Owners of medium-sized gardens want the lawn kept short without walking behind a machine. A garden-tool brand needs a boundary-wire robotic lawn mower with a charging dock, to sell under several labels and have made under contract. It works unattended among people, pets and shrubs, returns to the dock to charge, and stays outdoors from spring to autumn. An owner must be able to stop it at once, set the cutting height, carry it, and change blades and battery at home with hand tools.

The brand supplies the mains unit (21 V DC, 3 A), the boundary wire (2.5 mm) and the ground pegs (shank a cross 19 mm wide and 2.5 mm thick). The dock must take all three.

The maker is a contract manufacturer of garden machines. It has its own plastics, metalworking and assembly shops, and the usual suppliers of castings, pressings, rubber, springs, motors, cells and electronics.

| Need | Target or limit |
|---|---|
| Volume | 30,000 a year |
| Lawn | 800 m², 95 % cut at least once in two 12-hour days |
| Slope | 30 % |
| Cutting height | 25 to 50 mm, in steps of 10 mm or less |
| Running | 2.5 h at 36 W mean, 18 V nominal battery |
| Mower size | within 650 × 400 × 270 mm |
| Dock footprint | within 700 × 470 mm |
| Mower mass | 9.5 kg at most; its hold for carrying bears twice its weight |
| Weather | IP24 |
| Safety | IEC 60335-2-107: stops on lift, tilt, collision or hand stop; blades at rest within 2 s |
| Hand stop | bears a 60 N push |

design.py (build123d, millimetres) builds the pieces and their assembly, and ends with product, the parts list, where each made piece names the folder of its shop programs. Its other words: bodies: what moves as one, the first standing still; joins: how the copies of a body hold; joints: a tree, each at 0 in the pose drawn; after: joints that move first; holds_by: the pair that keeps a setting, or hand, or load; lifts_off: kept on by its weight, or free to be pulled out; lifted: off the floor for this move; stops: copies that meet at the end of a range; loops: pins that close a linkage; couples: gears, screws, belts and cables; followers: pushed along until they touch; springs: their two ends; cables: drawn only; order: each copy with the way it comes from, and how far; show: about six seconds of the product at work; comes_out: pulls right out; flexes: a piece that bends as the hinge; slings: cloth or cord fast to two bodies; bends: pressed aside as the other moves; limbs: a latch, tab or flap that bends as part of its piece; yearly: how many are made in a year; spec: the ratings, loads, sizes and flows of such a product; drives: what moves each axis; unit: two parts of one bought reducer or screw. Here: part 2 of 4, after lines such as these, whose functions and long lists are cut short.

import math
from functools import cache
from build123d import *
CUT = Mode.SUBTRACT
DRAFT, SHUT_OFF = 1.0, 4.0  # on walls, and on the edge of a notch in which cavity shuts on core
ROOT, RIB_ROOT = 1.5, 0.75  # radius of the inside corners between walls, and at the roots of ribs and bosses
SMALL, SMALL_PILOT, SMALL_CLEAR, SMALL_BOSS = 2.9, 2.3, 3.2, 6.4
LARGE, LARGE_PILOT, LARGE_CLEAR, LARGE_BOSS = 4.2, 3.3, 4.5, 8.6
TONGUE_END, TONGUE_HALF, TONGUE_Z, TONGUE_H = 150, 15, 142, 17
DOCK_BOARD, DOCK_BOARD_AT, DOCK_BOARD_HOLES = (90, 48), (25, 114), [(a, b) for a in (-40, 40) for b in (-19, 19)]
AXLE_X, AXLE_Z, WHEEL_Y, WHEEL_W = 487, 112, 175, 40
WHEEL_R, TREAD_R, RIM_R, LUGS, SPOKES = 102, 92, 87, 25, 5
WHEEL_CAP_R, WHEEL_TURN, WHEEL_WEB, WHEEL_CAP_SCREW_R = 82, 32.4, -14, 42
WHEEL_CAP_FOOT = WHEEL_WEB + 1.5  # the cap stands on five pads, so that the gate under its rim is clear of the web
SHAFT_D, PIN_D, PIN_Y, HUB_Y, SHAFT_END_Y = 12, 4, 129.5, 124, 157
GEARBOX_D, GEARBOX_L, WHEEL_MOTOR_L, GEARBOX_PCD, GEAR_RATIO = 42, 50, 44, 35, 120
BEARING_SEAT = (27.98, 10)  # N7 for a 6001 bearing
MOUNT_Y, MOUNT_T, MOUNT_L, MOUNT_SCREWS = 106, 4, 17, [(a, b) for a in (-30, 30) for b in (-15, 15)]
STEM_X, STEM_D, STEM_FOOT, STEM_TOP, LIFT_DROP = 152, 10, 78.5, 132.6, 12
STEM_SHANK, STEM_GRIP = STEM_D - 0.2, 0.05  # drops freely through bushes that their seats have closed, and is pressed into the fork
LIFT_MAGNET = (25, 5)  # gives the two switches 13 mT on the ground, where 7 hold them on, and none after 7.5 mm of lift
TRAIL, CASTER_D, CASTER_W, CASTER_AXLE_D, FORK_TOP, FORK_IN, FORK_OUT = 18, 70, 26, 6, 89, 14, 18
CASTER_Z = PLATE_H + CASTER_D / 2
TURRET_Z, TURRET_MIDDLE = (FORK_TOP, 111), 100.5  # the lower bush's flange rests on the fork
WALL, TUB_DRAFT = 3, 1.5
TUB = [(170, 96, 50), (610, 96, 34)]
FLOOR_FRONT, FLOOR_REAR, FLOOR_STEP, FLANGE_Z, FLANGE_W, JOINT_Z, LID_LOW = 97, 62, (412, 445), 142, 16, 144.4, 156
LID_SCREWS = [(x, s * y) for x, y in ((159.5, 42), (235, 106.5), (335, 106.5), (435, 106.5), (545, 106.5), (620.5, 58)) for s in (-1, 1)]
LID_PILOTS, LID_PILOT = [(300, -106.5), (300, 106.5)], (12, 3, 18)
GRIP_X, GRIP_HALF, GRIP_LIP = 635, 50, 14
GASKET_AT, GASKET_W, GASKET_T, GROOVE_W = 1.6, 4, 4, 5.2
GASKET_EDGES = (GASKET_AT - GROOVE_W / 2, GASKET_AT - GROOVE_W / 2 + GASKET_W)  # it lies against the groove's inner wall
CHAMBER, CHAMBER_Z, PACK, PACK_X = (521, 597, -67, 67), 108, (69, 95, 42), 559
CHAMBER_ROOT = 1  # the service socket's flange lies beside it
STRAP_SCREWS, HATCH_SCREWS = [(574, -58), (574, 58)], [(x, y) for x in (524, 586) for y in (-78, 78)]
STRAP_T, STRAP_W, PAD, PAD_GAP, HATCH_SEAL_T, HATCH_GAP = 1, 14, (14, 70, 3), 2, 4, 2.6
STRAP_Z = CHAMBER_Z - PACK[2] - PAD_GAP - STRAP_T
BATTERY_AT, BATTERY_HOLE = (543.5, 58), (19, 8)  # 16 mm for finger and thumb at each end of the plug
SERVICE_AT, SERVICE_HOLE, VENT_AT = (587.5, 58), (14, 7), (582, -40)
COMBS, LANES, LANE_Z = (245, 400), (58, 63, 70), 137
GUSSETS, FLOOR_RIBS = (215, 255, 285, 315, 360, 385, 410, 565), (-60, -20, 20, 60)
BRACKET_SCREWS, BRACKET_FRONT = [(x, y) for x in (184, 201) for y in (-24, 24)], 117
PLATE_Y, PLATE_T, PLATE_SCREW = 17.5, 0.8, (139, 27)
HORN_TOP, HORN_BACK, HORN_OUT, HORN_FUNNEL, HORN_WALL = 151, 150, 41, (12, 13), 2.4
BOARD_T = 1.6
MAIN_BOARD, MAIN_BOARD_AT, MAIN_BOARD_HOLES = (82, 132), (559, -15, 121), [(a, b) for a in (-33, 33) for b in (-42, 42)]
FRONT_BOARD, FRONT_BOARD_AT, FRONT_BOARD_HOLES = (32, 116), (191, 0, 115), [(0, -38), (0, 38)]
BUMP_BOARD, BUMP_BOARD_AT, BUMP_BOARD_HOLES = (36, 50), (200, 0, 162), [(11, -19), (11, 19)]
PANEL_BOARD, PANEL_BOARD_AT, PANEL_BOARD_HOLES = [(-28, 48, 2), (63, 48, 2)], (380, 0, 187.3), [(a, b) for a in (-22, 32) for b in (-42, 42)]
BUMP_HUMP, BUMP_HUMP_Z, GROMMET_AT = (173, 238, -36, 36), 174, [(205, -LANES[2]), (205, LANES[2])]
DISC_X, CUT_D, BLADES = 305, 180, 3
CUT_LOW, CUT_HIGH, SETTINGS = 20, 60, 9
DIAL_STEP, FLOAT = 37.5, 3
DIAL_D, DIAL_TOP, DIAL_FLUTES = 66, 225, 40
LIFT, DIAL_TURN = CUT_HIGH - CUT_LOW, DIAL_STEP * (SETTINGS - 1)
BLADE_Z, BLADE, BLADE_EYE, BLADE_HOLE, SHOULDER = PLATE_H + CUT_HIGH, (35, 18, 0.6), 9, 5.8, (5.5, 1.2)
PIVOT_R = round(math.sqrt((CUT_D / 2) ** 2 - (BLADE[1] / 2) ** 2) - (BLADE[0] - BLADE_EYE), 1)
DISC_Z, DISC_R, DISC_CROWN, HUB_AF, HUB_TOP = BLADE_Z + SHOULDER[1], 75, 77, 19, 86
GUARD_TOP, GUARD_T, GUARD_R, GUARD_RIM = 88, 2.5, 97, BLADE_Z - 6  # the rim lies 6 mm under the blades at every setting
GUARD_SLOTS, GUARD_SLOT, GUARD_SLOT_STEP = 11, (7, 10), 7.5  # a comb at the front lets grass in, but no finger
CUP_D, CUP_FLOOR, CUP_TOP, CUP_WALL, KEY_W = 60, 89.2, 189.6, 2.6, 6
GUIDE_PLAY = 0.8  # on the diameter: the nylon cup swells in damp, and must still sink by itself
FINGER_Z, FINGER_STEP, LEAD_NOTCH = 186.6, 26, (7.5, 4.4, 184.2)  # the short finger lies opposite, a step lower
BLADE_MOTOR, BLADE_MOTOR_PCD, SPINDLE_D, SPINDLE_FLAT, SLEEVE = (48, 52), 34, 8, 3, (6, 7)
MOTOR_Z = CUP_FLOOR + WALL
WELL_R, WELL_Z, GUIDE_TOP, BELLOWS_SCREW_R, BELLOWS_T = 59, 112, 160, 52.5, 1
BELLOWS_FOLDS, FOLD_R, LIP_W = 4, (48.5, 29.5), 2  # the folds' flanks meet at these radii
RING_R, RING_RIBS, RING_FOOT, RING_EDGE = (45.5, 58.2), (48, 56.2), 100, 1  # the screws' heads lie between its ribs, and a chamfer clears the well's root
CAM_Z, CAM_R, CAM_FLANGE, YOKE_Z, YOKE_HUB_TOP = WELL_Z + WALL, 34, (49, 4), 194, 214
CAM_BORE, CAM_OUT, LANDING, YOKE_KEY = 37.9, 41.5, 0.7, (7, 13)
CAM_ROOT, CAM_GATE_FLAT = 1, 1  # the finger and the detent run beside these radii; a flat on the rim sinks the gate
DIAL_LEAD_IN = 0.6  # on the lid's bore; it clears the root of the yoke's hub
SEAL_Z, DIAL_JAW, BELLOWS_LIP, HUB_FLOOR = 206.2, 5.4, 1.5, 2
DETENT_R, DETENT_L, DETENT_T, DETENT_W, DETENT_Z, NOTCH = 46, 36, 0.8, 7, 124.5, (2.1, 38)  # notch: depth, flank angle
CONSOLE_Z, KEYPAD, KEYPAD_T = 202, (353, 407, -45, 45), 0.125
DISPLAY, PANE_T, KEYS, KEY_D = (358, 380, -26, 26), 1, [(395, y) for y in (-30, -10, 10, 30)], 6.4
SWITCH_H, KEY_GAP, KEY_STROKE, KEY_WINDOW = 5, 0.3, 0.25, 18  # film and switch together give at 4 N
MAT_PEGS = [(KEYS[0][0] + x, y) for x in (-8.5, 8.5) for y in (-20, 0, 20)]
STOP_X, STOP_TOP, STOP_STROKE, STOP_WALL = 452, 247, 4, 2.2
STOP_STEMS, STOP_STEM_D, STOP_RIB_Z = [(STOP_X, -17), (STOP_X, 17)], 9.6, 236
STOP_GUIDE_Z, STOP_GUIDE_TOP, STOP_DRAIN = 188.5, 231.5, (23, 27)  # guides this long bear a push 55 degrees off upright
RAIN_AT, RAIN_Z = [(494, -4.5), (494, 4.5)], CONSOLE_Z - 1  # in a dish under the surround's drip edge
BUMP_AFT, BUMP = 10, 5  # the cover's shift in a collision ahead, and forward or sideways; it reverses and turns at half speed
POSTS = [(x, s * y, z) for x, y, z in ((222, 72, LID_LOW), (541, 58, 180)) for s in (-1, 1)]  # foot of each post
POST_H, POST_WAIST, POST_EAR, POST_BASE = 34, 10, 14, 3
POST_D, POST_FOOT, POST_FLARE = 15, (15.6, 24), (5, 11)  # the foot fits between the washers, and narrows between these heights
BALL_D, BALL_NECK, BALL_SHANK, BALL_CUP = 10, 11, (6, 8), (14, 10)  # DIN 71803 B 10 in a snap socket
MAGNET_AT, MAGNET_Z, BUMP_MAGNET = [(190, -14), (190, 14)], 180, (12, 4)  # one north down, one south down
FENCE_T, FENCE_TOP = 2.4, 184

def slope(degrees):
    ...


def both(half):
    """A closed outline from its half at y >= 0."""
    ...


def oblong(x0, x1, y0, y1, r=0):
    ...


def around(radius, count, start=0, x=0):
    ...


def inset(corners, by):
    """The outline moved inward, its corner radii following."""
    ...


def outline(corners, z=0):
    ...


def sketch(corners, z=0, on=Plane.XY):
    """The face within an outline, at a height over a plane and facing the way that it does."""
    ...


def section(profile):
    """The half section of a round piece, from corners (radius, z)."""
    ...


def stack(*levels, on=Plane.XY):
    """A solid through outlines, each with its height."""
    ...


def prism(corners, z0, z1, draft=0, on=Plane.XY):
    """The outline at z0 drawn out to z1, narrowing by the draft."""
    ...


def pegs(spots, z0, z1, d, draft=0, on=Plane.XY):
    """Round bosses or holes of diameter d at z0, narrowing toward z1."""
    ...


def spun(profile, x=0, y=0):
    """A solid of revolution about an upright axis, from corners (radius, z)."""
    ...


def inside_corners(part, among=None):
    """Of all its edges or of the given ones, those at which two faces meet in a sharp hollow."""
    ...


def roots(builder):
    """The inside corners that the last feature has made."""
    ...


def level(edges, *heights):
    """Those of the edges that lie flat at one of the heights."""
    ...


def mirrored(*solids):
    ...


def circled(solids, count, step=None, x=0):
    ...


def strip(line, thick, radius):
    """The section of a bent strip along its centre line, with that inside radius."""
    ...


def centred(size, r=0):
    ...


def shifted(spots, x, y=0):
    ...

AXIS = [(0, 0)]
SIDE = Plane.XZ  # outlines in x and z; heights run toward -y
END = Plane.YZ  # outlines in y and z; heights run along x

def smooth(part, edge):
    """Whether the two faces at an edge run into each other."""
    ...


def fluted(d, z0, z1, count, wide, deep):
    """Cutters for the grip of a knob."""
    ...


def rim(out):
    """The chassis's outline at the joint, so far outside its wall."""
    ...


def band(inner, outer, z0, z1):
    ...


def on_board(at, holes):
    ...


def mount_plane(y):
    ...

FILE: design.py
@cache
def tub_form(depth):
    """The tub with the cutter's well and the battery's chamber, at a depth under its outer face."""
    step = [(100, FLOOR_FRONT), (FLOOR_STEP[0], FLOOR_FRONT, 12), (FLOOR_STEP[1], FLOOR_REAR, 15), (700, FLOOR_REAR), (700, 200), (100, 200)]
    with BuildPart() as form:
        add(prism(rim(-depth + 8 * slope(TUB_DRAFT) * bool(depth)), FLANGE_Z + 8 * bool(depth), 50, TUB_DRAFT))
        extrude(sketch(inset(step, depth), -150, on=SIDE), amount=300, mode=Mode.INTERSECT)
        add(pegs([(DISC_X, 0)], WELL_Z + depth, 80, 2 * (WELL_R + depth), -2), mode=CUT)
        fillet([e for e in form.edges() if e.center().Z < WELL_Z - 1 and not smooth(form.part, e)], ROOT + WALL - depth)
        fillet(inside_corners(form.part), ROOT + depth)
        add(prism(inset(oblong(*CHAMBER, 5), -depth), CHAMBER_Z + depth, 50, -DRAFT), mode=CUT)
        fillet(inside_corners(form.part), CHAMBER_ROOT + depth)
        if depth:  # outside, the floor stays flat up to the chamber, for the hatch's seal
            fillet([e for e in level(form.edges(), FLOOR_REAR + depth) if not smooth(form.part, e)], ROOT)
    return form.part


def keyways():
    """Slots in the guide for the cup's keys and fingers; one widens for the motor's leads."""
    keys = prism(shifted(centred((KEY_W + 0.3, CUP_D + 4 + GUIDE_PLAY)), DISC_X), WELL_Z - 1, GUIDE_TOP + 1, -0.5)
    fingers = prism(shifted(centred((KEY_W + 0.4, CUP_D + 12)), DISC_X), CAM_Z, GUIDE_TOP + 1, -0.5)
    return keys + fingers + prism(oblong(DISC_X - LEAD_NOTCH[0] - LEAD_NOTCH[1] / 2, DISC_X, 20, CUP_D / 2 + 5), LEAD_NOTCH[2] - LIFT - 1, GUIDE_TOP + 1, -0.5)


def grip():
    """The handle under the tail: a ledge with a lip for the fingers, between two cheeks."""
    wall, under = TUB[1][0] - 2.2, FLANGE_Z - WALL
    plan = oblong(wall - 10, GRIP_X, -GRIP_HALF, GRIP_HALF, WALL + ROOT)
    side = [(wall, FLANGE_Z), (GRIP_X, FLANGE_Z), (GRIP_X, under - GRIP_LIP), (GRIP_X - 2 * WALL, under - GRIP_LIP), (wall, under - 40)]
    with BuildPart() as handle:
        add(prism(plan, FLANGE_Z, under - 40, 0.6))
        extrude(sketch(side, -GRIP_HALF, on=SIDE), amount=2 * GRIP_HALF, mode=Mode.INTERSECT)
        add(prism(inset(plan, WALL), under, under - 41, -0.6), mode=CUT)
        fillet(inside_corners(handle.part), RIB_ROOT)
    return handle.part


def gusset(x):
    """A rib under the flange."""
    half = TUB[0][1]
    return stack((oblong(x - 1.3, x + 1.3, half - 3, half + 12), FLANGE_Z - 2), (oblong(x - 0.9, x + 0.9, half - 3, half), FLOOR_FRONT + 6))


def bellows_spots():
    return around(BELLOWS_SCREW_R, 4, 30, DISC_X)


def battery_ribs():
    """Six ribs that locate the pack in its chamber."""
    x, (long, wide, _) = STRAP_SCREWS[0][0], PACK
    ends = [oblong(PACK_X + way * long / 2, PACK_X + way * (long / 2 + 5.5), y - 1.3, y + 1.3) for way in (-1, 1) for y in (-25, 25)]
    return ends + [oblong(x - 1.3, x + 1.3, way * (wide / 2 - 1.05), way * (STRAP_SCREWS[1][1] - 3.4)) for way in (-1, 1)]


def comb(x):
    """A rib on the side wall, with a slot for each lead that runs along it."""
    rib = prism(oblong(x - 1.1, x + 1.1, LANES[0] - 4, TUB[0][1] - 2.6), LANE_Z + 4.5, FLOOR_FRONT + 2, -0.5)
    return rib - [prism(shifted(centred((6, 2.9 if y == LANES[0] else 2.1)), x, y), LANE_Z - 1.6, LANE_Z + 5, -DRAFT) for y in LANES]


DETENT_AT = (DISC_X - DETENT_L, -DETENT_R)


@cache
def make_tub():
    inside, side = FLOOR_FRONT + 1, mount_plane(MOUNT_Y)
    main, front = on_board(MAIN_BOARD_AT, MAIN_BOARD_HOLES), on_board(FRONT_BOARD_AT, FRONT_BOARD_HOLES)
    with BuildPart() as tub:
        add(tub_form(0))
        extrude(sketch(rim(FLANGE_W), FLANGE_Z - WALL), amount=WALL)
        fillet(inside_corners(tub.part), ROOT)
        add(band(-WALL - 1, GASKET_AT + GROOVE_W / 2 + 1.6, FLANGE_Z - 1, JOINT_Z))
        add(mirrored(*pegs(AXIS, 0, -13, GEARBOX_D + 9, -0.5, on=side), *pegs(MOUNT_SCREWS, 0, -13, LARGE_BOSS, -0.5, on=side)))
        fillet(roots(tub), RIB_ROOT)
        add(mirrored(*map(gusset, GUSSETS)))
        fillet(roots(tub), RIB_ROOT)
        add(grip())
        fillet(roots(tub), RIB_ROOT)
        add(tub_form(WALL), mode=CUT)
        add([prism(oblong(FLOOR_STEP[1] + 2, CHAMBER[0] - 1.5, y - 1.2, y + 1.2), FLOOR_REAR + 2, FLOOR_REAR + 22, 0.7) for y in FLOOR_RIBS] + mirrored(*map(comb, COMBS)))
        fillet(roots(tub), RIB_ROOT)
        add(band(GASKET_AT - GROOVE_W / 2, GASKET_AT + GROOVE_W / 2, FLANGE_Z, JOINT_Z + 1), mode=CUT)
        add(pegs(LID_SCREWS, FLANGE_Z - 1, FLANGE_Z - 12, LARGE_BOSS, DRAFT) + pegs(LID_SCREWS, FLANGE_Z - 1, JOINT_Z, LARGE_BOSS))
        fillet(roots(tub), RIB_ROOT)
        add(pegs(LID_SCREWS, JOINT_Z, FLANGE_Z - 13, LARGE_PILOT + 0.15, 0.5), mode=CUT)
        add([prism(shifted(inset(centred(LID_PILOT), -0.25), *spot), FLANGE_Z - WALL, FLANGE_Z, -3) for spot in LID_PILOTS], mode=CUT)
        add(pegs(GROMMET_AT, FLOOR_FRONT - 1, inside + WALL, 7), mode=CUT)
        # motor seats
        add(mirrored(*pegs(AXIS, -15, 1, GEARBOX_D + 0.4, -0.5, on=side), *pegs(MOUNT_SCREWS, 0, -11.5, LARGE_PILOT + 0.1, 0.5, on=side)), mode=CUT)
        # guide for the motor cup, with ribs round its well
        add(pegs([(DISC_X, 0)], WELL_Z + 1, GUIDE_TOP, CUP_D + 7.2, 0.5))
        fillet(roots(tub), RIB_ROOT)
        add(pegs([(DISC_X, 0)], WELL_Z - 1, GUIDE_TOP + 1, CUP_D + GUIDE_PLAY, -0.5), mode=CUT)
        add(keyways(), mode=CUT)
        add([Pos(DISC_X, 0) * r for r in circled([stack((oblong(WELL_R + 2, WELL_R + 24, -1.2, 1.2), inside + 1.5), (oblong(WELL_R + 2, WELL_R + 5, -0.9, 0.9), WELL_Z))], 6)])
        fillet(roots(tub), RIB_ROOT)
        # bosses that stand inside, screwed from above
        add(pegs(front, FRONT_BOARD_AT[2], inside, SMALL_BOSS, -0.5) + pegs(main, MAIN_BOARD_AT[2], CHAMBER_Z + 1, SMALL_BOSS, -0.5) + pegs([DETENT_AT], DETENT_Z, WELL_Z + 0.2, SMALL_BOSS, -0.5))
        fillet(roots(tub), RIB_ROOT)
        add(pegs(front, FRONT_BOARD_AT[2], inside + 2, SMALL_PILOT + 0.15, 0.5) + pegs(main, MAIN_BOARD_AT[2], CHAMBER_Z + 2, SMALL_PILOT + 0.1, 0.5) + pegs([DETENT_AT], DETENT_Z, WELL_Z + 1.5, SMALL_PILOT + 0.1, 0.5), mode=CUT)
        # blind bosses, screwed from below
        for spots, z, boss, pilot in ((BRACKET_SCREWS, FLOOR_FRONT, LARGE_BOSS, LARGE_PILOT), (HATCH_SCREWS, FLOOR_REAR, LARGE_BOSS, LARGE_PILOT), (bellows_spots(), WELL_Z, SMALL_BOSS, SMALL_PILOT)):
            add(pegs(spots, z + 1, z + 13.5, boss, DRAFT))
            if z < WELL_Z:  # on the well, the cam's flange runs close by
                fillet(roots(tub), RIB_ROOT)
            add(pegs(spots, z, z + 11.5, pilot + 0.1, 0.5), mode=CUT)
        add(pegs(STRAP_SCREWS, STRAP_Z + STRAP_T, CHAMBER_Z + 1, LARGE_BOSS, -0.5))
        add(pegs(STRAP_SCREWS, STRAP_Z, STRAP_Z + 14.2, LARGE_PILOT + 0.1, 0.5) + pegs(STRAP_SCREWS, CHAMBER_Z + 4, STRAP_Z + 16.5, 5.2, 0.5), mode=CUT)
        add([prism(rib, CHAMBER_Z + 1, CHAMBER_Z - PACK[2] + 4, 0.5) for rib in battery_ribs()])
        fillet([e for e in roots(tub) if e.length > 3], RIB_ROOT)  # but not on the faces that the pack lies between
        for spot, hole in ((BATTERY_AT, BATTERY_HOLE), (SERVICE_AT, SERVICE_HOLE)):
            extrude(sketch(shifted(centred(hole), *spot), CHAMBER_Z - 1), amount=5, mode=CUT)
    return tub.part


@cache
def make_gasket():
    """A frame of closed-cell foam, soft enough to follow the lid between its screws."""
    with BuildPart() as gasket:
        add(band(*GASKET_EDGES, 0, GASKET_T))
    return gasket.part


@cache
def lid_form(depth):
    """The lid with its console, the bump sensors' hump and the rear posts' pedestals, at a depth under its face."""
    base = LID_LOW - 1 - 2 * depth
    with BuildPart() as form:
        add(prism(rim(-depth), JOINT_Z - depth, LID_LOW - depth, 6))
        add(stack((inset(oblong(246, 514, -80, 80, 22), depth), base), (inset(oblong(250, 504, -63, 63, 16), depth), CONSOLE_Z - depth)))
        add(prism(inset(oblong(*BUMP_HUMP, 9), depth), base, BUMP_HUMP_Z - depth, 5))
        add([prism(inset(oblong(x - 24, x + 24, y - 15, y + 15, 12), depth), base, z - depth, 5) for x, y, z in POSTS[2:]])
    return form.part


def post_screws():
    return [(x + way * POST_EAR, y, z) for x, y, z in POSTS for way in (-1, 1)]


def stop_plan(out=0):
    return inset(oblong(STOP_X - 35, STOP_X + 31, -39, 39, 4), -out)


def pane_plan(out=0):
    return inset(oblong(*DISPLAY, 1), -2 - out)


def lid_pilot(x, y):
    """A tapered tab that finds the tub before the yoke's key meets the cam."""
    wide, thick, long = LID_PILOT
    at = lambda a, b: shifted(centred((wide - a, thick - b)), x, y)
    return stack((at(0, 0), JOINT_Z + 1), (at(0.2, 0.2), JOINT_Z - long / 2), (at(7, 1.8), JOINT_Z - long))


def fences():
    """The walls that end the cover's shift, with buttresses behind the one that takes a collision ahead."""
    (x, y), tube, foot = MAGNET_AT[1], BUMP_MAGNET[0] / 2 + 2.1, BUMP_HUMP_Z - 2.5
    front, rear, side = x - tube - BUMP, x + tube + BUMP_AFT, y + tube + BUMP
    walls = [oblong(front - FENCE_T, front, -22, 22), both([(x - 9, side + FENCE_T), (rear + FENCE_T, side + FENCE_T)]) + [(x - 9, -side), (rear, -side), (rear, side), (x - 9, side)]]
    props = [stack((oblong(rear + 1, rear + 22, at - 1, at + 1), foot), (oblong(rear + 1, rear + 4, at - 0.8, at + 0.8), FENCE_TOP - 1.5)) for at in (-y, 0, y)]
    return [prism(wall, FENCE_TOP, foot, -0.5) for wall in walls] + props


@cache
def make_lid():
    under, dial = CONSOLE_Z - 1, [(DISC_X, 0)]
    with BuildPart() as lid:
        add(lid_form(0))
        extrude(sketch(rim(FLANGE_W), JOINT_Z), amount=WALL)
        add(lid_form(WALL), mode=CUT)
        fillet(inside_corners(lid.part), ROOT)
        add(pegs(LID_SCREWS, JOINT_Z - 1, JOINT_Z + 4, LARGE_CLEAR) + pegs([VENT_AT], LID_LOW - 4, LID_LOW + 1, 7), mode=CUT)
        add([lid_pilot(*spot) for spot in LID_PILOTS])
        fillet(roots(lid), RIB_ROOT)
        # dial: scale ring with a tick for each setting, and the collar that keeps rain out
        add(pegs(dial, under, CONSOLE_Z + 0.8, DIAL_D + 19, 15))
        add(pegs(dial, under, CONSOLE_Z + 9, 25, DRAFT))
        fillet(roots(lid), ROOT)
        add([Pos(DISC_X, 0) * Rot(0, 0, 180) * t for t in circled([prism(oblong(DIAL_D / 2 + 2, DIAL_D / 2 + 7.5, -0.7, 0.7), CONSOLE_Z + 0.3, CONSOLE_Z + 2)], SETTINGS, -DIAL_STEP)], mode=CUT)
        add(pegs(dial, CONSOLE_Z - 4, CONSOLE_Z + 10, 19.95, -0.5), mode=CUT)
        chamfer(level(lid.edges(Select.NEW), CONSOLE_Z - WALL), DIAL_LEAD_IN)
        # keypad frame, display window and key holes
        add(prism(inset(oblong(*KEYPAD, 6), -3), under, CONSOLE_Z + 1.5, 10) - prism(inset(oblong(*KEYPAD, 6), -0.3), under, CONSOLE_Z + 2))
        add([prism(oblong(*DISPLAY), CONSOLE_Z - 4, CONSOLE_Z + 1), *pegs(KEYS, CONSOLE_Z - 4, CONSOLE_Z + 1, KEY_WINDOW), *pegs(MAT_PEGS, CONSOLE_Z - 4, CONSOLE_Z + 1, 3)], mode=CUT)
        extrude(sketch(pane_plan(0.2), CONSOLE_Z - PANE_T), amount=PANE_T + 1, mode=CUT)
        # stop button: guard wall with two drains, two guides that rise under the button's roof, and the spring's seat
        add(prism(stop_plan(3.6), under, CONSOLE_Z + 12, 2) - prism(stop_plan(RIB_ROOT), under, CONSOLE_Z + 13, -DRAFT))
        fillet(roots(lid), RIB_ROOT)
        add(mirrored(prism(oblong(STOP_X + 30, STOP_X + 36, *STOP_DRAIN), CONSOLE_Z, CONSOLE_Z + 13, -DRAFT)), mode=CUT)
        add(pegs(STOP_STEMS, under, STOP_GUIDE_TOP, STOP_STEM_D + 5.9, 0.5) + pegs(STOP_STEMS, STOP_GUIDE_Z, under, STOP_STEM_D + 4.8, -DRAFT))
        fillet(roots(lid), ROOT)
        add(pegs(STOP_STEMS, STOP_GUIDE_Z - 1, STOP_GUIDE_TOP + 1, STOP_STEM_D + 0.35, -0.5), mode=CUT)
        add(circled([prism(centred((10.8, 2)), under, CONSOLE_Z + 3, 5)], 2, 90, STOP_X))
        add(pegs(RAIN_AT, CONSOLE_Z - 7, under, 7, -DRAFT))
        add([*pegs(RAIN_AT, CONSOLE_Z - 8, CONSOLE_Z + 1, 3.12), prism(shifted(centred((10, 20), 4), RAIN_AT[0][0]), RAIN_Z, CONSOLE_Z + 1)], mode=CUT)
        # bosses for the boards
        for at, holes, top in ((PANEL_BOARD_AT, PANEL_BOARD_HOLES, CONSOLE_Z), (BUMP_BOARD_AT, BUMP_BOARD_HOLES, BUMP_HUMP_Z)):
            add(pegs(on_board(at, holes), at[2] + BOARD_T, top - 1, SMALL_BOSS, -0.5))
            fillet(roots(lid), RIB_ROOT)
            add(pegs(on_board(at, holes), at[2] + BOARD_T, top - 1.7, SMALL_PILOT + 0.1, 0.5), mode=CUT)
        # blind bosses for the posts; fences that end the cover's shift
        for x, y, z in post_screws():
            add(pegs([(x, y)], z - 1, z + POST_BASE - 0.5, 6.2) + pegs([(x, y)], z - 1, z - 11, LARGE_BOSS - 0.6, DRAFT))
            add(pegs([(x, y)], z + POST_BASE, z - 9, LARGE_PILOT + 0.1, 0.5), mode=CUT)
        add(fences())
        fillet([e for e in roots(lid) if e.center().X > BUMP_HUMP[0] + 3.5 and e.center().Z > BUMP_HUMP_Z - 0.1], RIB_ROOT)
    return lid.part


def hatch_plan(out):
    return inset(oblong(*CHAMBER, 5), -out)


HATCH_Z = FLOOR_REAR - HATCH_GAP


def hatch_form(depth):
    return prism(hatch_plan(3 - depth), HATCH_Z + depth, HATCH_Z - 10 + depth, 15)


@cache
def make_hatch():
    with BuildPart() as hatch:
        extrude(sketch(oblong(CHAMBER[0] - 9, CHAMBER[1] + 9, CHAMBER[2] - 18, CHAMBER[3] + 18, 12), HATCH_Z - WALL), amount=WALL)
        add(hatch_form(0))
        add(hatch_form(2.8), mode=CUT)
        add(pegs(HATCH_SCREWS, HATCH_Z - 1, FLOOR_REAR, LARGE_BOSS))
        add([prism(oblong(x - 0.9, x + 0.9, -60, 60), HATCH_Z - 1, FLOOR_REAR - 0.6, 2) for x in (CHAMBER[0] - 7.6, CHAMBER[1] + 7.6)])  # keep the seal in place
        add(pegs(HATCH_SCREWS, HATCH_Z - 4, FLOOR_REAR + 1, LARGE_CLEAR, -0.5), mode=CUT)
    return hatch.part


@cache
def make_hatch_seal():
    with BuildPart() as seal:
        extrude(sketch(hatch_plan(6)), amount=HATCH_SEAL_T)
        extrude(sketch(hatch_plan(1)), amount=HATCH_SEAL_T, mode=CUT)
    return seal.part


STRAP_L = 2 * STRAP_SCREWS[1][1] + 14


@cache
def make_strap():
    with BuildPart() as strap:
        with BuildSketch():
            RectangleRounded(STRAP_W, STRAP_L, 3)
            with Locations(*[(0, y) for _, y in STRAP_SCREWS]):
                Circle(LARGE_CLEAR / 2, mode=CUT)
        extrude(amount=STRAP_T)
    return strap.part


@cache
def make_pad():
    with BuildPart() as pad:
        extrude(sketch(centred(PAD, 2)), amount=PAD[2])
    return pad.part


def horns(depth):
    """The two uprights that funnel the dock's contacts in and carry the charging plates."""
    front, inner, (long, wide) = BRACKET_FRONT + 1, PLATE_Y + PLATE_T + 0.3, HORN_FUNNEL
    r = 3 + depth / 3
    plan = [(front, inner + wide, r), (front + long, inner, 6), (HORN_BACK, inner, r), (HORN_BACK, HORN_OUT, r), (front, HORN_OUT, r)]
    return mirrored(prism(inset(plan, depth), HORN_TOP - depth, FLOOR_FRONT - WALL - depth, -0.7))


def plate_screws():
    return [(PLATE_SCREW[0], way * PLATE_SCREW[1]) for way in (-1, 1)]


@cache
def make_nose_bracket():
    stem, screws = [(STEM_X, 0)], plate_screws()
    with BuildPart() as bracket:
        extrude(sketch(oblong(BRACKET_FRONT - 1, 207, -HORN_OUT - 3, HORN_OUT + 3, 5), FLOOR_FRONT - WALL), amount=WALL)
        add(horns(0))
        add([prism(oblong(x, x + HORN_WALL, 8 - HORN_OUT, HORN_OUT - 8), FLOOR_FRONT - 1, top, 0.5) for x, top in ((BRACKET_FRONT + 5, TONGUE_Z - 13), (STEM_X - 9, TURRET_Z[1] - 2))])
        add(horns(HORN_WALL), mode=CUT)
        add(pegs(stem, FLOOR_FRONT - 1, TURRET_Z[1], STEM_D + 8.6, DRAFT) + pegs(stem, FLOOR_FRONT - 1, TURRET_Z[0] + 1, STEM_D + 8.6, DRAFT))
        fillet(inside_corners(bracket.part), HORN_WALL / 2)
        add([p for end in (TURRET_Z[0] + 1, TURRET_Z[1]) for p in pegs(stem, end, TURRET_MIDDLE, STEM_D + 2.06, 0.5)], mode=CUT)
        add(pegs(screws, HORN_TOP - 10, HORN_TOP - 1, SMALL_BOSS - 0.4, -0.5))
        add(pegs(screws, HORN_TOP, HORN_TOP - 11, SMALL_PILOT + 0.1, 0.5) + pegs(BRACKET_SCREWS, FLOOR_FRONT - 4, FLOOR_FRONT + 1, LARGE_CLEAR), mode=CUT)
    return bracket.part


PLATE_LINE = [(PLATE_SCREW[1] + 6, HORN_TOP + PLATE_T / 2), (PLATE_Y + PLATE_T / 2 - 0.1, HORN_TOP + PLATE_T / 2), (PLATE_Y + PLATE_T / 2 - 0.1, TONGUE_Z - 9)]
PLATE_LONG = 18


@cache
def make_charging_plate():
    with BuildPart() as plate:
        extrude(sketch(strip(PLATE_LINE, PLATE_T, PLATE_T), -PLATE_LONG / 2, on=END), amount=PLATE_LONG)
        add(pegs([(0, PLATE_SCREW[1])], HORN_TOP - 1, HORN_TOP + 2, SMALL_CLEAR), mode=CUT)
    return plate.part


@cache
def make_post():
    """The rubber spring, Shore 60, that centres the cover. Its foot flares to both sides, so that the post bends there and doesn't rock on its two screws."""
    top, (long, wide) = POST_H - BALL_NECK, POST_FOOT
    with BuildPart() as post:
        extrude(sketch(centred((2 * POST_EAR + 12, wide), 10)), amount=POST_BASE)
        add(stack((centred(POST_FOOT, 7), 0), (centred(POST_FOOT, 7), POST_FLARE[0]), (centred((long, long), 7), POST_FLARE[1])))
        add(pegs(AXIS, 0, top, POST_D))
        add(pegs(AXIS, top, top - BALL_SHANK[1], BALL_SHANK[0] + 0.1), mode=CUT)
        add(pegs([(-POST_EAR, 0), (POST_EAR, 0)], 0, POST_BASE, 6.3), mode=CUT)
    return post.part


STOP_LEVELS = [(CONSOLE_Z + STOP_STROKE, -30, 39, 31, 39), (220, -28.5, 37.5, 30.5, 38.5), (229, -25.5, 28.5, 30, 37), (237, -23.5, 23.5, 29.5, 35), (243.5, -23, 22.5, 28, 33)]  # z; x and half width in front and behind


def stop_form(depth):
    plan = lambda x0, y0, x1, y1: both([(x0, y0, 3 + depth / 2), (x1, y1, 7)])
    levels = [(inset(plan(*row[1:]), depth * 1.15), row[0] - depth * (k in (0, 4)) * 0.6) for k, row in enumerate(STOP_LEVELS)]
    roof = (inset(plan(-22.5, 21.5, 19, 29), depth), STOP_TOP - depth)
    if not depth:
        return stack(*levels, roof)
    wall, shoulder = levels[-2:]  # inside, the shoulder runs into the walls and the roof in two coves
    mix = lambda a, b, t: ([[u + (v - u) * t for u, v in zip(p, q)] for p, q in zip(a[0], b[0])], a[1] + (b[1] - a[1]) * t)
    cove = lambda a, corner, b: [mix(mix(a, corner, t), mix(corner, b, t), t) for t in (0, 0.35, 0.65, 1)]
    return stack(*levels[:-1], *cove(mix(shoulder, wall, 0.25), shoulder, mix(shoulder, roof, 0.2)), *cove(mix(roof, shoulder, 0.4), roof, (inset(roof[0], depth / 2), roof[1])))


@cache
def make_stop_button():
    stems, foot, spigot = shifted(STOP_STEMS, -STOP_X), STOP_LEVELS[0][0], STOP_RIB_Z - 20
    with BuildPart() as button:
        add(stop_form(0))
        for k in range(12):  # ribs down the front
            y = (k - 5.5) * 6.2
            top = min(242, 242 - (abs(y) - 17) * 1.25)
            add(stack((oblong(-34.5, -28.6, y - 1.2, y + 1.2), foot), (oblong(-33.5 + (top - foot) * 0.25, -27.5 + (top - foot) * 0.17, y - 0.8, y + 0.8), top)))
        with BuildPart(mode=CUT):  # slanting grooves on the top
            add(prism(both([(-20, 18.5, 2), (16.5, 25.5, 4)]), STOP_TOP - 0.3, STOP_TOP + 1))
            add([Rot(0, 0, 45) * prism(oblong(at - 1.2, at + 1.2, -60, 60), STOP_TOP - 1, STOP_TOP + 2) for at in range(-32, 33, 4)], mode=CUT)
        with BuildPart(mode=CUT) as room:
            add(stop_form(STOP_WALL))
            add(pegs(stems, STOP_GUIDE_Z, STOP_TOP, STOP_STEM_D, -0.5) + pegs(AXIS, spigot, STOP_TOP, 9.4, -0.5), mode=CUT)
            fillet(level(room.edges().filter_by(GeomType.CIRCLE).filter_by(lambda e: e.is_closed), STOP_TOP - STOP_WALL), STOP_WALL / 2)
            add([prism(centred(rib), STOP_RIB_Z, STOP_TOP, -DRAFT) for rib in ((2, 90), (70, 1.4))], mode=CUT)
        add(pegs(stems, STOP_GUIDE_Z, foot + 1, STOP_STEM_D, -0.5))
        add(pegs(stems, STOP_GUIDE_Z, STOP_TOP - STOP_WALL, 5.02, 0.52), mode=CUT)  # for M4 heat-set inserts
        add(pegs(AXIS, spigot, STOP_TOP - STOP_WALL, 6, 0.5), mode=CUT)
    return button.part


@cache
def make_keypad():
    with BuildPart() as film:
        extrude(sketch(oblong(*KEYPAD, 6)), amount=KEYPAD_T)
        extrude(sketch(oblong(*DISPLAY, 1)), amount=KEYPAD_T, mode=CUT)
    return film.part


@cache
def make_pane():
    with BuildPart() as pane:
        extrude(sketch(pane_plan()), amount=PANE_T)
    return pane.part


@cache
def make_key_mat():
    """Four plungers on a thin web, whose six feet are squeezed between lid and board"""
    web, board, (x, y) = CONSOLE_Z - WALL, PANEL_BOARD_AT[2] + BOARD_T, KEYS[-1]
    with BuildPart() as mat:
        extrude(sketch(oblong(x - 12, x + 12, -y - 10, y + 10, 4), web - 1), amount=1)
        add(pegs(KEYS, web, CONSOLE_Z, KEY_D, 2) + pegs(KEYS, web - 1, board + SWITCH_H + KEY_GAP, KEY_D - 1, 2))
        add(pegs(MAT_PEGS, web - 1, board - 0.3, 4.4, 2) + pegs(MAT_PEGS, web, CONSOLE_Z - 0.5, 3.4, 2))
    return mat.part


ELECTRODE = [(0, -10), (1.2, -10), (1.5, -9.5), (1.5, 0), (2.7, 0), (2.7, 1.6), (2.2, 2.2), (0, 2.2)]


@cache
def make_electrode():
    with BuildPart() as pin:
        revolve(section(ELECTRODE))
    return pin.part

def bare_board(corners, holes):
    with BuildPart() as board:
        extrude(sketch(corners), amount=BOARD_T)
        add(pegs(holes, 0, BOARD_T, SMALL_CLEAR), mode=CUT)
    return board.part


def make_main_board():
    return bare_board(centred(MAIN_BOARD, 3), MAIN_BOARD_HOLES)


def make_front_board():
    return bare_board(centred(FRONT_BOARD, 10), FRONT_BOARD_HOLES)


def make_bump_board():
    return bare_board(centred(BUMP_BOARD, 3), BUMP_BOARD_HOLES)


def make_panel_board():
    return bare_board(both(PANEL_BOARD), PANEL_BOARD_HOLES)


def make_dock_board():
    return bare_board(centred(DOCK_BOARD, 3), DOCK_BOARD_HOLES)


# ---------------------------------------------------------------- running gear; wheels and mounts with z along the axle, outward
@cache
def mount_moulding():
    screws, cored, deep = around(GEARBOX_PCD / 2, 4, 45), BEARING_SEAT[0] / 2 - 0.2, BEARING_SEAT[1]
    with BuildPart() as mount:
        add(prism(both([(-37, 19, 6), (-14, 26.3, 12), (14, 26.3, 12), (37, 19, 6)]), 0, MOUNT_T, DRAFT))
        revolve(section([(0, 1), (16.9, 1), (16.7, 12), (13.9, 12), (13.8, MOUNT_L), (0, MOUNT_L)]))
        add(pegs(screws, 1, 12, 6.8, DRAFT))
        # seat of the 6001 bearing, shoulder, seat of the 12 x 22 x 5 shaft seal
        revolve(section([(0, 0), (cored + 0.7, 0), (cored, 0.7), (cored - 0.09, deep), (10, deep), (10, 12), (11, 12), (11, MOUNT_L - 0.5), (11.5, MOUNT_L), (0, MOUNT_L)]), mode=CUT)
        revolve(section([(21.9, 0), (24.6, 0), (24.6, 1.55), (21.9, 1.55)]), mode=CUT)  # groove of the 44 x 2 O-ring
        add(pegs(screws, 0, 13, 3.2, -0.5) + pegs(MOUNT_SCREWS, 0, MOUNT_T, LARGE_CLEAR, -0.5), mode=CUT)
    return mount.part


@cache
def make_motor_mount():
    with BuildPart() as mount:
        add(mount_moulding())
        add(pegs(AXIS, 0, BEARING_SEAT[1], BEARING_SEAT[0]), mode=CUT)
    return mount.part


def cap_screws():
    return around(WHEEL_CAP_SCREW_R, SPOKES)


@cache
def wheel_moulding():
    web, back, hub, cored = WHEEL_WEB, WHEEL_WEB - WALL, HUB_Y - WHEEL_Y, SHAFT_D / 2 - 0.2
    with BuildPart() as wheel:
        revolve(section([(0, web), (WHEEL_CAP_R + 1.2, web, ROOT), (WHEEL_CAP_R + 1.5, 0), (RIM_R - 0.3, 0), (RIM_R, -WHEEL_W / 2), (RIM_R - 0.3, -WHEEL_W), (RIM_R - 3, -WHEEL_W), (RIM_R - 3.5, back, ROOT), (10.4, back, ROOT), (10, hub), (0, hub)]))
        add(circled([Rot(0, 0, 18) * stack((oblong(9, RIM_R - 2, -1.2, 1.2), back + 1), (oblong(9, RIM_R - 2, -0.9, 0.9), -WHEEL_W + 3))], 2 * SPOKES))
        fillet([e for e in inside_corners(wheel.part) if e.center().Z < back + 0.1], WALL / 4)
        revolve(section([(0, hub), (cored + 0.8, hub), (cored, hub + 0.8), (cored - 0.17, web - 18), (cored, web), (0, web)]), mode=CUT)
        add(pegs(cap_screws(), web - 1, WHEEL_CAP_FOOT, SMALL_BOSS + 0.6, DRAFT))
        add(pegs(cap_screws(), back - 1, WHEEL_CAP_FOOT + 1, SMALL_CLEAR, -0.5), mode=CUT)
    return wheel.part


@cache
def make_wheel():
    with BuildPart() as wheel:
        add(wheel_moulding())
        add(pegs(AXIS, HUB_Y - WHEEL_Y, 0, SHAFT_D) + pegs([(0, PIN_Y - WHEEL_Y)], -12, 12, PIN_D, on=END), mode=CUT)
    return wheel.part


@cache
def make_tread():
    middle = -WHEEL_W / 2
    lug = [(TREAD_R - 2, -5), (WHEEL_R - 5, -2.4), (WHEEL_R, -1.7), (WHEEL_R, 1.7), (WHEEL_R - 5, 2.4), (TREAD_R - 2, 5)]
    with BuildPart() as tread:
        revolve(section([(RIM_R - 0.3, 0), (TREAD_R - 0.4, 0), (TREAD_R, middle + 1.5), (TREAD_R + 4, middle + 1), (TREAD_R + 4.1, middle), (TREAD_R + 4, middle - 1), (TREAD_R, middle - 1.5), (TREAD_R - 0.4, -WHEEL_W), (RIM_R - 0.3, -WHEEL_W), (RIM_R, middle)]))
        add(circled([prism(lug, middle, 0, 0.7), Rot(0, 0, 180 / LUGS) * prism(lug, middle, -WHEEL_W, 0.7)], LUGS))
    return tread.part


def wheel_cap_form(depth):
    """Rim, five spokes and five pockets, at a depth under the face."""
    field, r = -6 - depth, WHEEL_CAP_R
    spoke = [(r - 4, -2.6), (r - 4, 2.6), (24 * math.cos(math.radians(21)), 8.6)]
    star = [tuple(Vector(p).rotate(Axis.Z, 360 * k / SPOKES))[:2] for k in range(SPOKES) for p in ((spoke[2][0], -spoke[2][1]), *spoke)]
    pocket = [(32, -4.5, 3), (58, -20, 4), (58, 20, 4), (32, 4.5, 3)]
    with BuildPart() as form:
        revolve(section([(0, WHEEL_CAP_FOOT - depth), (r + 0.9 - depth, WHEEL_CAP_FOOT - depth), (r + 0.6 - depth, -0.5 - depth), (r - 3 + depth / 2, -0.5 - depth), (r - 7 + depth / 2, field), (0, field)]))
        add(stack((inset(star, depth * 0.45 - 4), field - 0.5), (inset(star, depth * 0.45), -depth)) & pegs(AXIS, -20, 1, 2 * (r - 2 - depth / 2), 2)[0])
        add(circled([Rot(0, 0, 180 / SPOKES) * prism(inset(pocket, -depth * 0.6), field + 0.3, field - 4, 30)], SPOKES), mode=CUT)
    return form.part


@cache
def make_wheel_cap():
    with BuildPart() as cap:
        add(wheel_cap_form(0))
        add(wheel_cap_form(2), mode=CUT)
        add(pegs(cap_screws(), WHEEL_CAP_FOOT, -1, SMALL_BOSS - 0.4, -0.5))
        add(pegs(cap_screws(), WHEEL_CAP_FOOT, -2, SMALL_PILOT + 0.1, 0.5), mode=CUT)
    return cap.part


FORK_SIDE = [(-12.35, FORK_TOP, 0), (-12.5, FORK_TOP - 9, 0), (TRAIL - 7, CASTER_Z - 9, 6), (TRAIL + 10, CASTER_Z - 9, 8), (TRAIL + 7.5, FORK_TOP - 14, 8), (15, FORK_TOP, 4)]


def fork_gap():
    return stack((oblong(-40, 60, -FORK_IN - 0.1, FORK_IN + 0.1), CASTER_Z - 12), (oblong(-40, 60, -FORK_IN + 0.6, FORK_IN - 0.6), FORK_TOP - 4), on=Plane.XY)


@cache
def make_fork():
    with BuildPart() as fork:
        extrude(sketch(FORK_SIDE, -30, on=SIDE), amount=60)
        add(stack((oblong(-40, 60, -FORK_OUT, FORK_OUT), CASTER_Z - 12), (oblong(-40, 60, -FORK_OUT + 0.7, FORK_OUT - 0.7), FORK_TOP + 1)), mode=Mode.INTERSECT)
        add(fork_gap(), mode=CUT)
        add(pegs(AXIS, STEM_FOOT + 3, FORK_TOP - 1, STEM_D + 7, -DRAFT))
        add(pegs(AXIS, STEM_FOOT, FORK_TOP + 1, STEM_SHANK - STEM_GRIP) + pegs([(TRAIL, CASTER_Z)], -30, 30, CASTER_AXLE_D + 0.2, on=SIDE), mode=CUT)
    return fork.part


CLIP_Z = TURRET_Z[1] + 1 + LIFT_DROP
CLIPS = (CLIP_Z, CLIP_Z + 1.1 + LIFT_MAGNET[1])  # the lower one ends the drop; the magnet lies between the two
STEM = [(0, STEM_FOOT), (6.7, STEM_FOOT), (7, STEM_FOOT + 0.3), (7, STEM_FOOT + 3), (STEM_SHANK / 2, STEM_FOOT + 3), (STEM_SHANK / 2, STEM_TOP - 0.5), (STEM_SHANK / 2 - 0.5, STEM_TOP), (0, STEM_TOP)]


@cache
def make_stem():
    with BuildPart() as stem:
        revolve(section(STEM))
        for z in CLIPS:  # grooves for DIN 6799 8 clips
            revolve(section(oblong(4, 6, z - 0.05, z + 1)), mode=CUT)
    return stem.part


AXLE_GROOVE = 2 * FORK_OUT + 0.1
CASTER_AXLE = [(0, -2), (4.7, -2), (5, -1.7), (5, 0), (CASTER_AXLE_D / 2, 0), (CASTER_AXLE_D / 2, AXLE_GROOVE + 2.5), (CASTER_AXLE_D / 2 - 0.5, AXLE_GROOVE + 3), (0, AXLE_GROOVE + 3)]


@cache
def make_caster_axle():
    with BuildPart() as axle:
        revolve(section(CASTER_AXLE))
        revolve(section([(2.5, AXLE_GROOVE), (4, AXLE_GROOVE), (4, AXLE_GROOVE + 0.75), (2.5, AXLE_GROOVE + 0.75)]), mode=CUT)  # groove for a DIN 6799 5 clip
    return axle.part


@cache
def make_caster_wheel():
    r, w, bore = CASTER_D / 2, CASTER_W / 2, CASTER_AXLE_D / 2 + 0.1
    half = [(r - 0.15, 7, 0), (r - 1, w - 1, 0.8), (r - 3.4, w - 1, 0), (r - 3.6, 1.5, 0), (6.4, 1.5, 0), (6.1, w + 0.5, 0), (bore + 0.15, w + 0.5, 0)]
    with BuildPart() as wheel:
        revolve(section([(r, 0), *half, (bore, 0), *[(a, -b, c) for a, b, c in reversed(half)]]))
        add(circled([prism(oblong(5, r - 2.5, -1.1, 1.1), 0, way * (w - 3), DRAFT) for way in (-1, 1)], 6))
    return wheel.part


# ---------------------------------------------------------------- cutter and height setting, about the disc's axis
def motor_screws():
    return around(BLADE_MOTOR_PCD / 2, 4, 45)


def cup_bore():
    return pegs(AXIS, CUP_TOP + 1, MOTOR_Z, CUP_D - 2 * CUP_WALL + 0.8, 0.5)[0]


def cup_groove(out=0):
    """For the 42 x 1.5 O-ring under the motor, outside its screws."""
    return spun(inset(oblong(20.9, 23, MOTOR_Z - 1.2, MOTOR_Z + 1), -out))


@cache
def make_motor_cup():
    with BuildPart() as cup:
        add(pegs(AXIS, CUP_FLOOR, CUP_TOP, CUP_D))
        add([prism(oblong(-KEY_W / 2, KEY_W / 2, CUP_FLOOR + 8, CUP_TOP), way * (CUP_D / 2 - 1), way * (CUP_D / 2 + 2), on=END) for way in (-1, 1)])
        add(pegs([(0, FINGER_Z)], CUP_D / 2, CAM_OUT + 0.5, KEY_W - 0.2, 0.5, on=END))  # two opposite fingers ride on the cam, so the cup can't cock
        add(pegs([(0, FINGER_Z - FINGER_STEP)], -CUP_D / 2, 0.9 - CAM_BORE, KEY_W - 0.2, 0.5, on=END))
        add([cup_bore(), cup_groove()], mode=CUT)
        add(prism(oblong(20, 40, LEAD_NOTCH[0] - LEAD_NOTCH[1] / 2, LEAD_NOTCH[0] + LEAD_NOTCH[1] / 2), LEAD_NOTCH[2], CUP_TOP + 1), mode=CUT)
        add(pegs(AXIS, CUP_FLOOR - 1, MOTOR_Z + 1, 22.2) + pegs(motor_screws(), CUP_FLOOR - 1, MOTOR_Z + 1, SLEEVE[0] + 0.1), mode=CUT)
    return cup.part


def ramp(angle):
    """The cam's height at an angle from the long finger. It eases to 3 degrees at each setting, so the cutter's weight doesn't turn it, and is 20 at the steepest."""
    steps = angle / DIAL_STEP
    return FINGER_Z - (KEY_W / 2 - 0.13) - LIFT / (SETTINGS - 1) * (steps - LANDING * math.sin(math.tau * steps) / math.tau)


CAM_TOP, RAMP, LEDGE = YOKE_Z - 0.5, (-4.6, DIAL_TURN + 16), (-5.2, DIAL_TURN + 5.2)  # the ramp runs on under the motor's leads
TOOTH = Rot(0, 0, (RAMP[0] + 360 + RAMP[1]) / 2)


def wound(ends, profile, start=0, down=0, lean=0):
    """A solid along the ramp between two angles, or so far under it. profile gives its section from its height; the ends may lean."""
    angles = [ends[0] + (ends[1] - ends[0]) * k / 96 for k in range(97)]
    at = lambda z, k: Pos(0, 0, z) * Rot(lean * (k / 48 - 1), 0, 0) * Pos(0, 0, -z) * (Plane.XZ * outline(profile(z)))
    return Solid.make_loft([Rot(0, 0, start + a) * at(ramp(a) - down, k) for k, a in enumerate(angles)])


def along_ledge(profile):
    return wound(LEDGE, profile, 180, FINGER_STEP, SHUT_OFF)


def ledge_section(z):
    under, foot = z - 2.6, CAM_Z - 3
    wall = lambda at: (CAM_BORE - (at - CAM_Z) * slope(0.6), at)
    bore = CAM_BORE + 0.1 + (z - CAM_Z) * slope(0.65)
    return [(CAM_R + 0.5, under), (CAM_R, under + 0.5), (CAM_R, z), (bore, z, CAM_ROOT), (bore + 0.4, z + 2), (CAM_BORE + 1.6, z + 2), (CAM_BORE + 1.6, foot), wall(foot), (*wall(under), CAM_ROOT)]


@cache
def make_cam():
    """Two like ramps, half a turn apart: the wall's top edge for the long finger, and a ledge inside it for the short one. Both are greased."""
    (flange, thick), lean, (key, deep) = CAM_FLANGE, (CAM_TOP - CAM_Z) * slope(0.5), YOKE_KEY
    wide = (NOTCH[0] + 1) / slope(NOTCH[1])
    notch = prism([(-wide, CAM_Z + thick + 1), (wide, CAM_Z + thick + 1), (0, CAM_Z + thick - NOTCH[0])], -CAM_OUT - 0.7, -flange - 1, on=END)
    fork = [(key / 2 + 0.1, YOKE_Z - deep - 1), (key / 2 + 0.2, CAM_TOP - 6.5), (key / 2 + 6.5, CAM_TOP + 1)]
    with BuildPart() as cam:
        revolve(section([(CAM_BORE + 0.2, CAM_Z), (flange, CAM_Z), (flange - 0.1, CAM_Z + thick), (CAM_OUT, CAM_Z + thick, CAM_ROOT), (CAM_OUT - lean, CAM_TOP), (CAM_BORE + 0.2 + 1.3 * lean, CAM_TOP)]))
        add(along_ledge(ledge_section))
        split(bisect_by=Plane.XY.offset(CAM_Z))
        add(wound(RAMP, lambda z: oblong(CAM_BORE - 2, CAM_OUT + 2, z, CAM_TOP + 5)), mode=CUT)
        for end, way in zip(RAMP, (-1, 1)):  # draft on the tooth between the ramp's ends
            low, top = ramp(end) + 0.5, CAM_TOP + 1
            add(Rot(0, 0, end) * prism([(-way, low), (-way * 0.02, low), (way * (top - low) * slope(DRAFT), top), (-way, top)], CAM_BORE, CAM_OUT + 2, on=END), mode=CUT)
        add(Rot(0, 0, 180 + LEDGE[1]) * prism(oblong(CAM_R + 0.5, CAM_BORE + 1.5, -0.3, 3.4), CAM_Z, ramp(DIAL_TURN) - FINGER_STEP + 6, DRAFT))  # ends the turn at the lowest cut
        add(TOOTH * prism(fork + [(-y, z) for y, z in reversed(fork)], CAM_R, CAM_OUT + 2, on=END), mode=CUT)  # funnel and slot for the yoke's key
        add(circled([notch], SETTINGS, DIAL_STEP), mode=CUT)
        add(prism(oblong(-15, 15, -flange - 2, CAM_GATE_FLAT - flange), CAM_Z - 1, CAM_Z + thick + 1, -DRAFT), mode=CUT)
    return cam.part


@cache
def make_yoke():
    """Its long spigot carries the float spring, which grips at the root, down into the cup as the lid goes on."""
    z, hub, (key, deep) = YOKE_Z, YOKE_HUB_TOP, YOKE_KEY
    tip = MOTOR_Z + BLADE_MOTOR[1] + FLOAT + 6
    spigot = [(9.13, z, FLOAT_SPRING["wire"] / 2), (9.1, z - 1.5), (8.95, z - 2), (8.6, tip + 4), (7.9, tip), (6.85, tip)]
    at = lambda wide, less: oblong(CAM_BORE - 0.3 + less, CAM_OUT - 0.5 - less, -wide / 2, wide / 2)
    with BuildPart() as yoke:
        revolve(section([(SMALL_CLEAR / 2, hub), (8.3, hub), (8.4, 205), (9.75, 205), (9.85, CONSOLE_Z - WALL - 0.2, RIB_ROOT), (12, CONSOLE_Z - WALL - 0.2), (12, z + WALL, ROOT), (CAM_OUT, z + WALL), (CAM_OUT, z), *spigot, (6.4, 203), (4.6, 204), (4.4, hub - 3), (SMALL_CLEAR / 2, hub - 3)]))
        add(TOOTH * stack((at(key + 0.2, 0), z + 1), (at(key, 0.1), z - deep + 2.5), (at(key - 4, 0.15), z - deep)))
        add(circled([prism(oblong(6.58, 10, -10, 10), hub - DIAL_JAW - 0.4, hub + 1, -0.5)], 2), mode=CUT)
    return yoke.part


@cache
def make_dial():
    r, foot, top = DIAL_D / 2, CONSOLE_Z + 1.1, DIAL_TOP
    with BuildPart() as dial:
        revolve(section([(r - 2.6, foot), (r, foot), (r - 0.4, top - 1.6), (r - 2.4, top), (23, top), (23, top - 0.4), (0, top - 0.4), (0, top - 2.6), (r - 3, top - 2.6, ROOT)]))
        add(fluted(DIAL_D, foot + 0.8, top + 1, DIAL_FLUTES, 2.2, 0.9), mode=CUT)
        add(pegs(AXIS, YOKE_HUB_TOP, top - 1, SMALL_BOSS, -0.5))
        revolve(section([(8.55, SEAL_Z + 1.4), (9.8, SEAL_Z + 1.4), (9.96, top - 1), (8.39, top - 1)]))  # sleeve that keeps the O-ring down
        add(mirrored(prism([(-5.6, 6.72), (5.6, 6.72), (3, 8.8), (-3, 8.8)], YOKE_HUB_TOP - DIAL_JAW, top - 1, -0.5)))  # jaws on the yoke's flats
        add(pegs(AXIS, YOKE_HUB_TOP, top - 2.2, SMALL_PILOT + 0.1, 0.5), mode=CUT)
        extrude(sketch([(-r + 3, 0), (-25, -2), (-25, 2)], top - 0.5), amount=1.5, mode=CUT)  # pointer
    return dial.part


NOSE_Z, DETENT_BEND = CAM_Z + CAM_FLANGE[1] - NOTCH[0] + 0.15, 4 * DETENT_T
DETENT_LINE = [(DETENT_L + 5, DETENT_Z + DETENT_T / 2), (DETENT_L - 6, DETENT_Z + DETENT_T / 2), (6.5, NOSE_Z + 5.9), (0, NOSE_Z), (-5, NOSE_Z + 4.5)]


@cache
def make_detent():
    with BuildPart() as leaf:
        extrude(sketch(strip(DETENT_LINE, DETENT_T, DETENT_BEND), -DETENT_W / 2, on=END), amount=DETENT_W)
        add(pegs([(0, DETENT_L)], DETENT_Z - 1, DETENT_Z + 2, SMALL_CLEAR), mode=CUT)
    return leaf.part


def bellows_line():
    low, high = GUARD_TOP + 0.6, WELL_Z - 0.6
    step = (high - low) / (2 * BELLOWS_FOLDS + 1)
    folds = [(FOLD_R[k % 2], low + step * (k + 1), BELLOWS_T / 2 + 0.2) for k in range(2 * BELLOWS_FOLDS)]
    return [(25, low), (31, low), *folds, (45, high), (48.5, high)]


@cache
def make_bellows():
    """Shore 60. Its folds are still open at the lowest cut, so that weight and spring keep the carrier on the cam."""
    line = bellows_line()
    with BuildPart() as bellows:
        revolve(section(strip([p[:2] for p in line], BELLOWS_T, 0.2)))
        for (r, z), wide in ((line[0], LIP_W), (line[-1], -LIP_W)):  # clamped lips
            revolve(section(oblong(r, r + wide, z - BELLOWS_LIP / 2, z + BELLOWS_LIP / 2)))
    return bellows.part


RING_Z = WELL_Z - 1.2


@cache
def make_bellows_ring():
    """A channel, open below, stiff enough to press the bellows' lip between the screws."""
    (bore, rim), (inner, outer), web = RING_R, RING_RIBS, RING_Z - 2.4
    lean = lambda z: (z - RING_FOOT) * slope(DRAFT)
    ribs = [(bore, RING_FOOT), (inner - lean(web), RING_FOOT), (inner, web, RIB_ROOT), (outer, web, RIB_ROOT), (outer + lean(web), RING_FOOT), (rim - lean(WELL_Z - RING_EDGE), RING_FOOT)]
    with BuildPart() as ring:
        revolve(section([*ribs, (rim, WELL_Z - RING_EDGE), (rim - RING_EDGE, WELL_Z), (49.4, WELL_Z), (49.4, RING_Z), (bore + lean(RING_Z), RING_Z)]))
        add(pegs(shifted(bellows_spots(), -DISC_X), RING_Z - 3, WELL_Z + 1, SMALL_CLEAR, -0.5), mode=CUT)
    return ring.part


GUARD_LINE = [(10, GUARD_TOP - GUARD_T / 2), (77, GUARD_TOP - GUARD_T / 2), (GUARD_R - 2.2, 77), (GUARD_R - 1.3, GUARD_RIM - 0.5)]


def guard_slots():
    wide, high = GUARD_SLOT
    slot = prism(oblong(GUARD_R - 8, GUARD_R + 4, -wide / 2, wide / 2), GUARD_RIM - 1, GUARD_RIM + high, 3)
    return circled([Rot(0, 0, 180 - GUARD_SLOT_STEP * (GUARD_SLOTS - 1) / 2) * slot], GUARD_SLOTS, GUARD_SLOT_STEP)


@cache
def make_guard():
    """Steel sleeves through it and the cup's floor take the motor screws' load."""
    with BuildPart() as guard:
        revolve(section(strip(GUARD_LINE, GUARD_T, 4)))
        split(bisect_by=Plane.XY.offset(GUARD_RIM))
        add(guard_slots(), mode=CUT)
        revolve(section(oblong(11.3, 24, MOTOR_Z - SLEEVE[1], CUP_FLOOR)))
        add(circled([stack((oblong(47, 76, -1, 1), GUARD_TOP - 1.5), (oblong(52, 66, -0.8, 0.8), GUARD_TOP + 2))], 12))
        add(pegs(AXIS, GUARD_TOP - 4, CUP_FLOOR + 1, 23.4, -0.5) + pegs(motor_screws(), GUARD_TOP - 4, CUP_FLOOR + 1, SLEEVE[0] + 0.05, -0.5), mode=CUT)
    return guard.part


def hexagon(af, r=0):
    return [(*p, r) for p in around(af / math.sqrt(3), 6)]


def pivots():
    return around(PIVOT_R, BLADES)


DISC_LINE = [(2.2, DISC_CROWN - WALL / 2), (17, DISC_CROWN - WALL / 2), (30, DISC_Z + WALL / 2), (DISC_R, DISC_Z + WALL / 2)]


@cache
def make_disc():
    with BuildPart() as disc:
        revolve(section(strip(DISC_LINE, WALL, 5)))
        revolve(section([(DISC_R - 2.4, DISC_Z + 1), (DISC_R, DISC_Z + 1), (DISC_R - 0.2, DISC_Z + 7), (DISC_R - 2.2, DISC_Z + 7)]))
        add(circled([prism(oblong(20, DISC_R - 1, -1, 1), DISC_Z + 2.5, DISC_Z + 6.5, DRAFT) - spun([(0, 60), (30, 60), (30, DISC_Z + 1), (17, DISC_CROWN - 2), (0, DISC_CROWN - 2)])], 2 * BLADES))
        add(pegs(pivots(), DISC_Z + 1, DISC_Z + 11, 10.4, DRAFT))
        add(prism(hexagon(HUB_AF + 5, 3), DISC_CROWN - 1, DISC_CROWN + 3.5, DRAFT) - prism(hexagon(HUB_AF + 0.15), DISC_CROWN - 1, DISC_CROWN + 5, -0.5))
        add(pegs(pivots(), DISC_Z, DISC_Z + 9, 5), mode=CUT)  # for M4 heat-set inserts
    return disc.part


SPINDLE_END = DISC_CROWN + HUB_FLOOR


def spindle_end(play, z0, z1):
    """The motor shaft's D section."""
    return pegs(AXIS, z0, z1, SPINDLE_D + 2 * play)[0] - prism(oblong(SPINDLE_FLAT + play, 9, -9, 9), z0, z1)


@cache
def make_hub():
    """Driven by the shaft's flat, and clamped by its floor against the shaft's end."""
    with BuildPart() as hub:
        extrude(sketch(hexagon(HUB_AF, 1.5), DISC_CROWN), amount=HUB_TOP - DISC_CROWN)
        add([spindle_end(0.03, SPINDLE_END, HUB_TOP), *pegs(AXIS, DISC_CROWN, HUB_TOP, 4.2)], mode=CUT)
    return hub.part


BLADE_BEVEL = 20


def blade_outline():
    return oblong(-BLADE_EYE, BLADE[0] - BLADE_EYE, -BLADE[1] / 2, BLADE[1] / 2, 0.5)


@cache
def make_blade():
    run, edge = BLADE[2] / slope(BLADE_BEVEL), BLADE[1] / 2
    with BuildPart() as blade:
        extrude(sketch(blade_outline()), amount=BLADE[2])
        add(pegs(AXIS, 0, BLADE[2], BLADE_HOLE), mode=CUT)
        add(mirrored(prism([(edge + run, -BLADE[2]), (edge + run, 2 * BLADE[2]), (edge - 2 * run, 2 * BLADE[2])], -20, 40, on=END)), mode=CUT)
    return blade.part


BLADE_SCREW_L, BLADE_SCREW_HEAD, BLADE_SCREW_RELIEF = 7.2, (9, 2.6), (3.1, 1)  # class 10.9: the relief bears 4.9 N m


@cache
def make_blade_screw():
    (d, long), (head, high), (relief, run_out) = SHOULDER, BLADE_SCREW_HEAD, BLADE_SCREW_RELIEF
    with BuildPart() as screw:
        revolve(section([(0, high), (head / 2 - 1.2, high), (head / 2, high - 1.2), (head / 2, 0), (d / 2, 0), (d / 2, -long), (relief / 2, -long), (relief / 2, -long - run_out), (2, -long - run_out), (2, -BLADE_SCREW_L), (0, -BLADE_SCREW_L)]))
        extrude(sketch(hexagon(3), high - 2), amount=2, mode=CUT)
    return screw.part


FLOAT_SPRING = dict(wire=1.4, outer=21, active_coils=12, free_length=105, fitted_length=round(YOKE_Z - MOTOR_Z - BLADE_MOTOR[1], 1))
STOP_SPRING = dict(wire=1.1, outer=13.5, active_coils=10, free_length=47, fitted_length=STOP_RIB_Z - CONSOLE_Z)


def coil(spring):
    with BuildPart() as tube:
        with BuildSketch():
            Circle(spring["outer"] / 2)
            Circle(spring["outer"] / 2 - spring["wire"], mode=CUT)
        extrude(amount=spring["fitted_length"])
        fillet(tube.edges().filter_by(GeomType.CIRCLE).sort_by(SortBy.RADIUS)[:2], spring["wire"] / 2)  # the round wire clears the root of its spigot
    return tube.part


def make_float_spring():
    return coil(FLOAT_SPRING)


def make_stop_spring():
    return coil(STOP_SPRING)


# ---------------------------------------------------------------- bought parts
def turned(profile):
    with BuildPart() as part:
        revolve(section(profile))
    return part.part


def tube(bore, outside, z0, z1):
    return turned([(bore / 2, z0), (outside / 2, z0), (outside / 2, z1), (bore / 2, z1)])


@cache
def make_screw(d, long, head, high, tip):
    """A pan head screw with a cross recess."""
    with BuildPart() as screw:
        revolve(section([(0, -long), (d * (0.1 if tip > 1 else 0.39), -long), (d / 2, tip - long), (d / 2, 0), (head / 2, 0), (head / 2, high * 0.55), (head * 0.32, high), (0, high)]))
        add(circled([stack((centred((d * 0.4, d * 0.2)), high * 0.4), (centred((d * 1.1, d * 0.2)), high + 0.1))], 2, 90), mode=CUT)
    return screw.part


def make_large_screw(long=13):
    return make_screw(LARGE, long, 8, 3.49, 3.36)
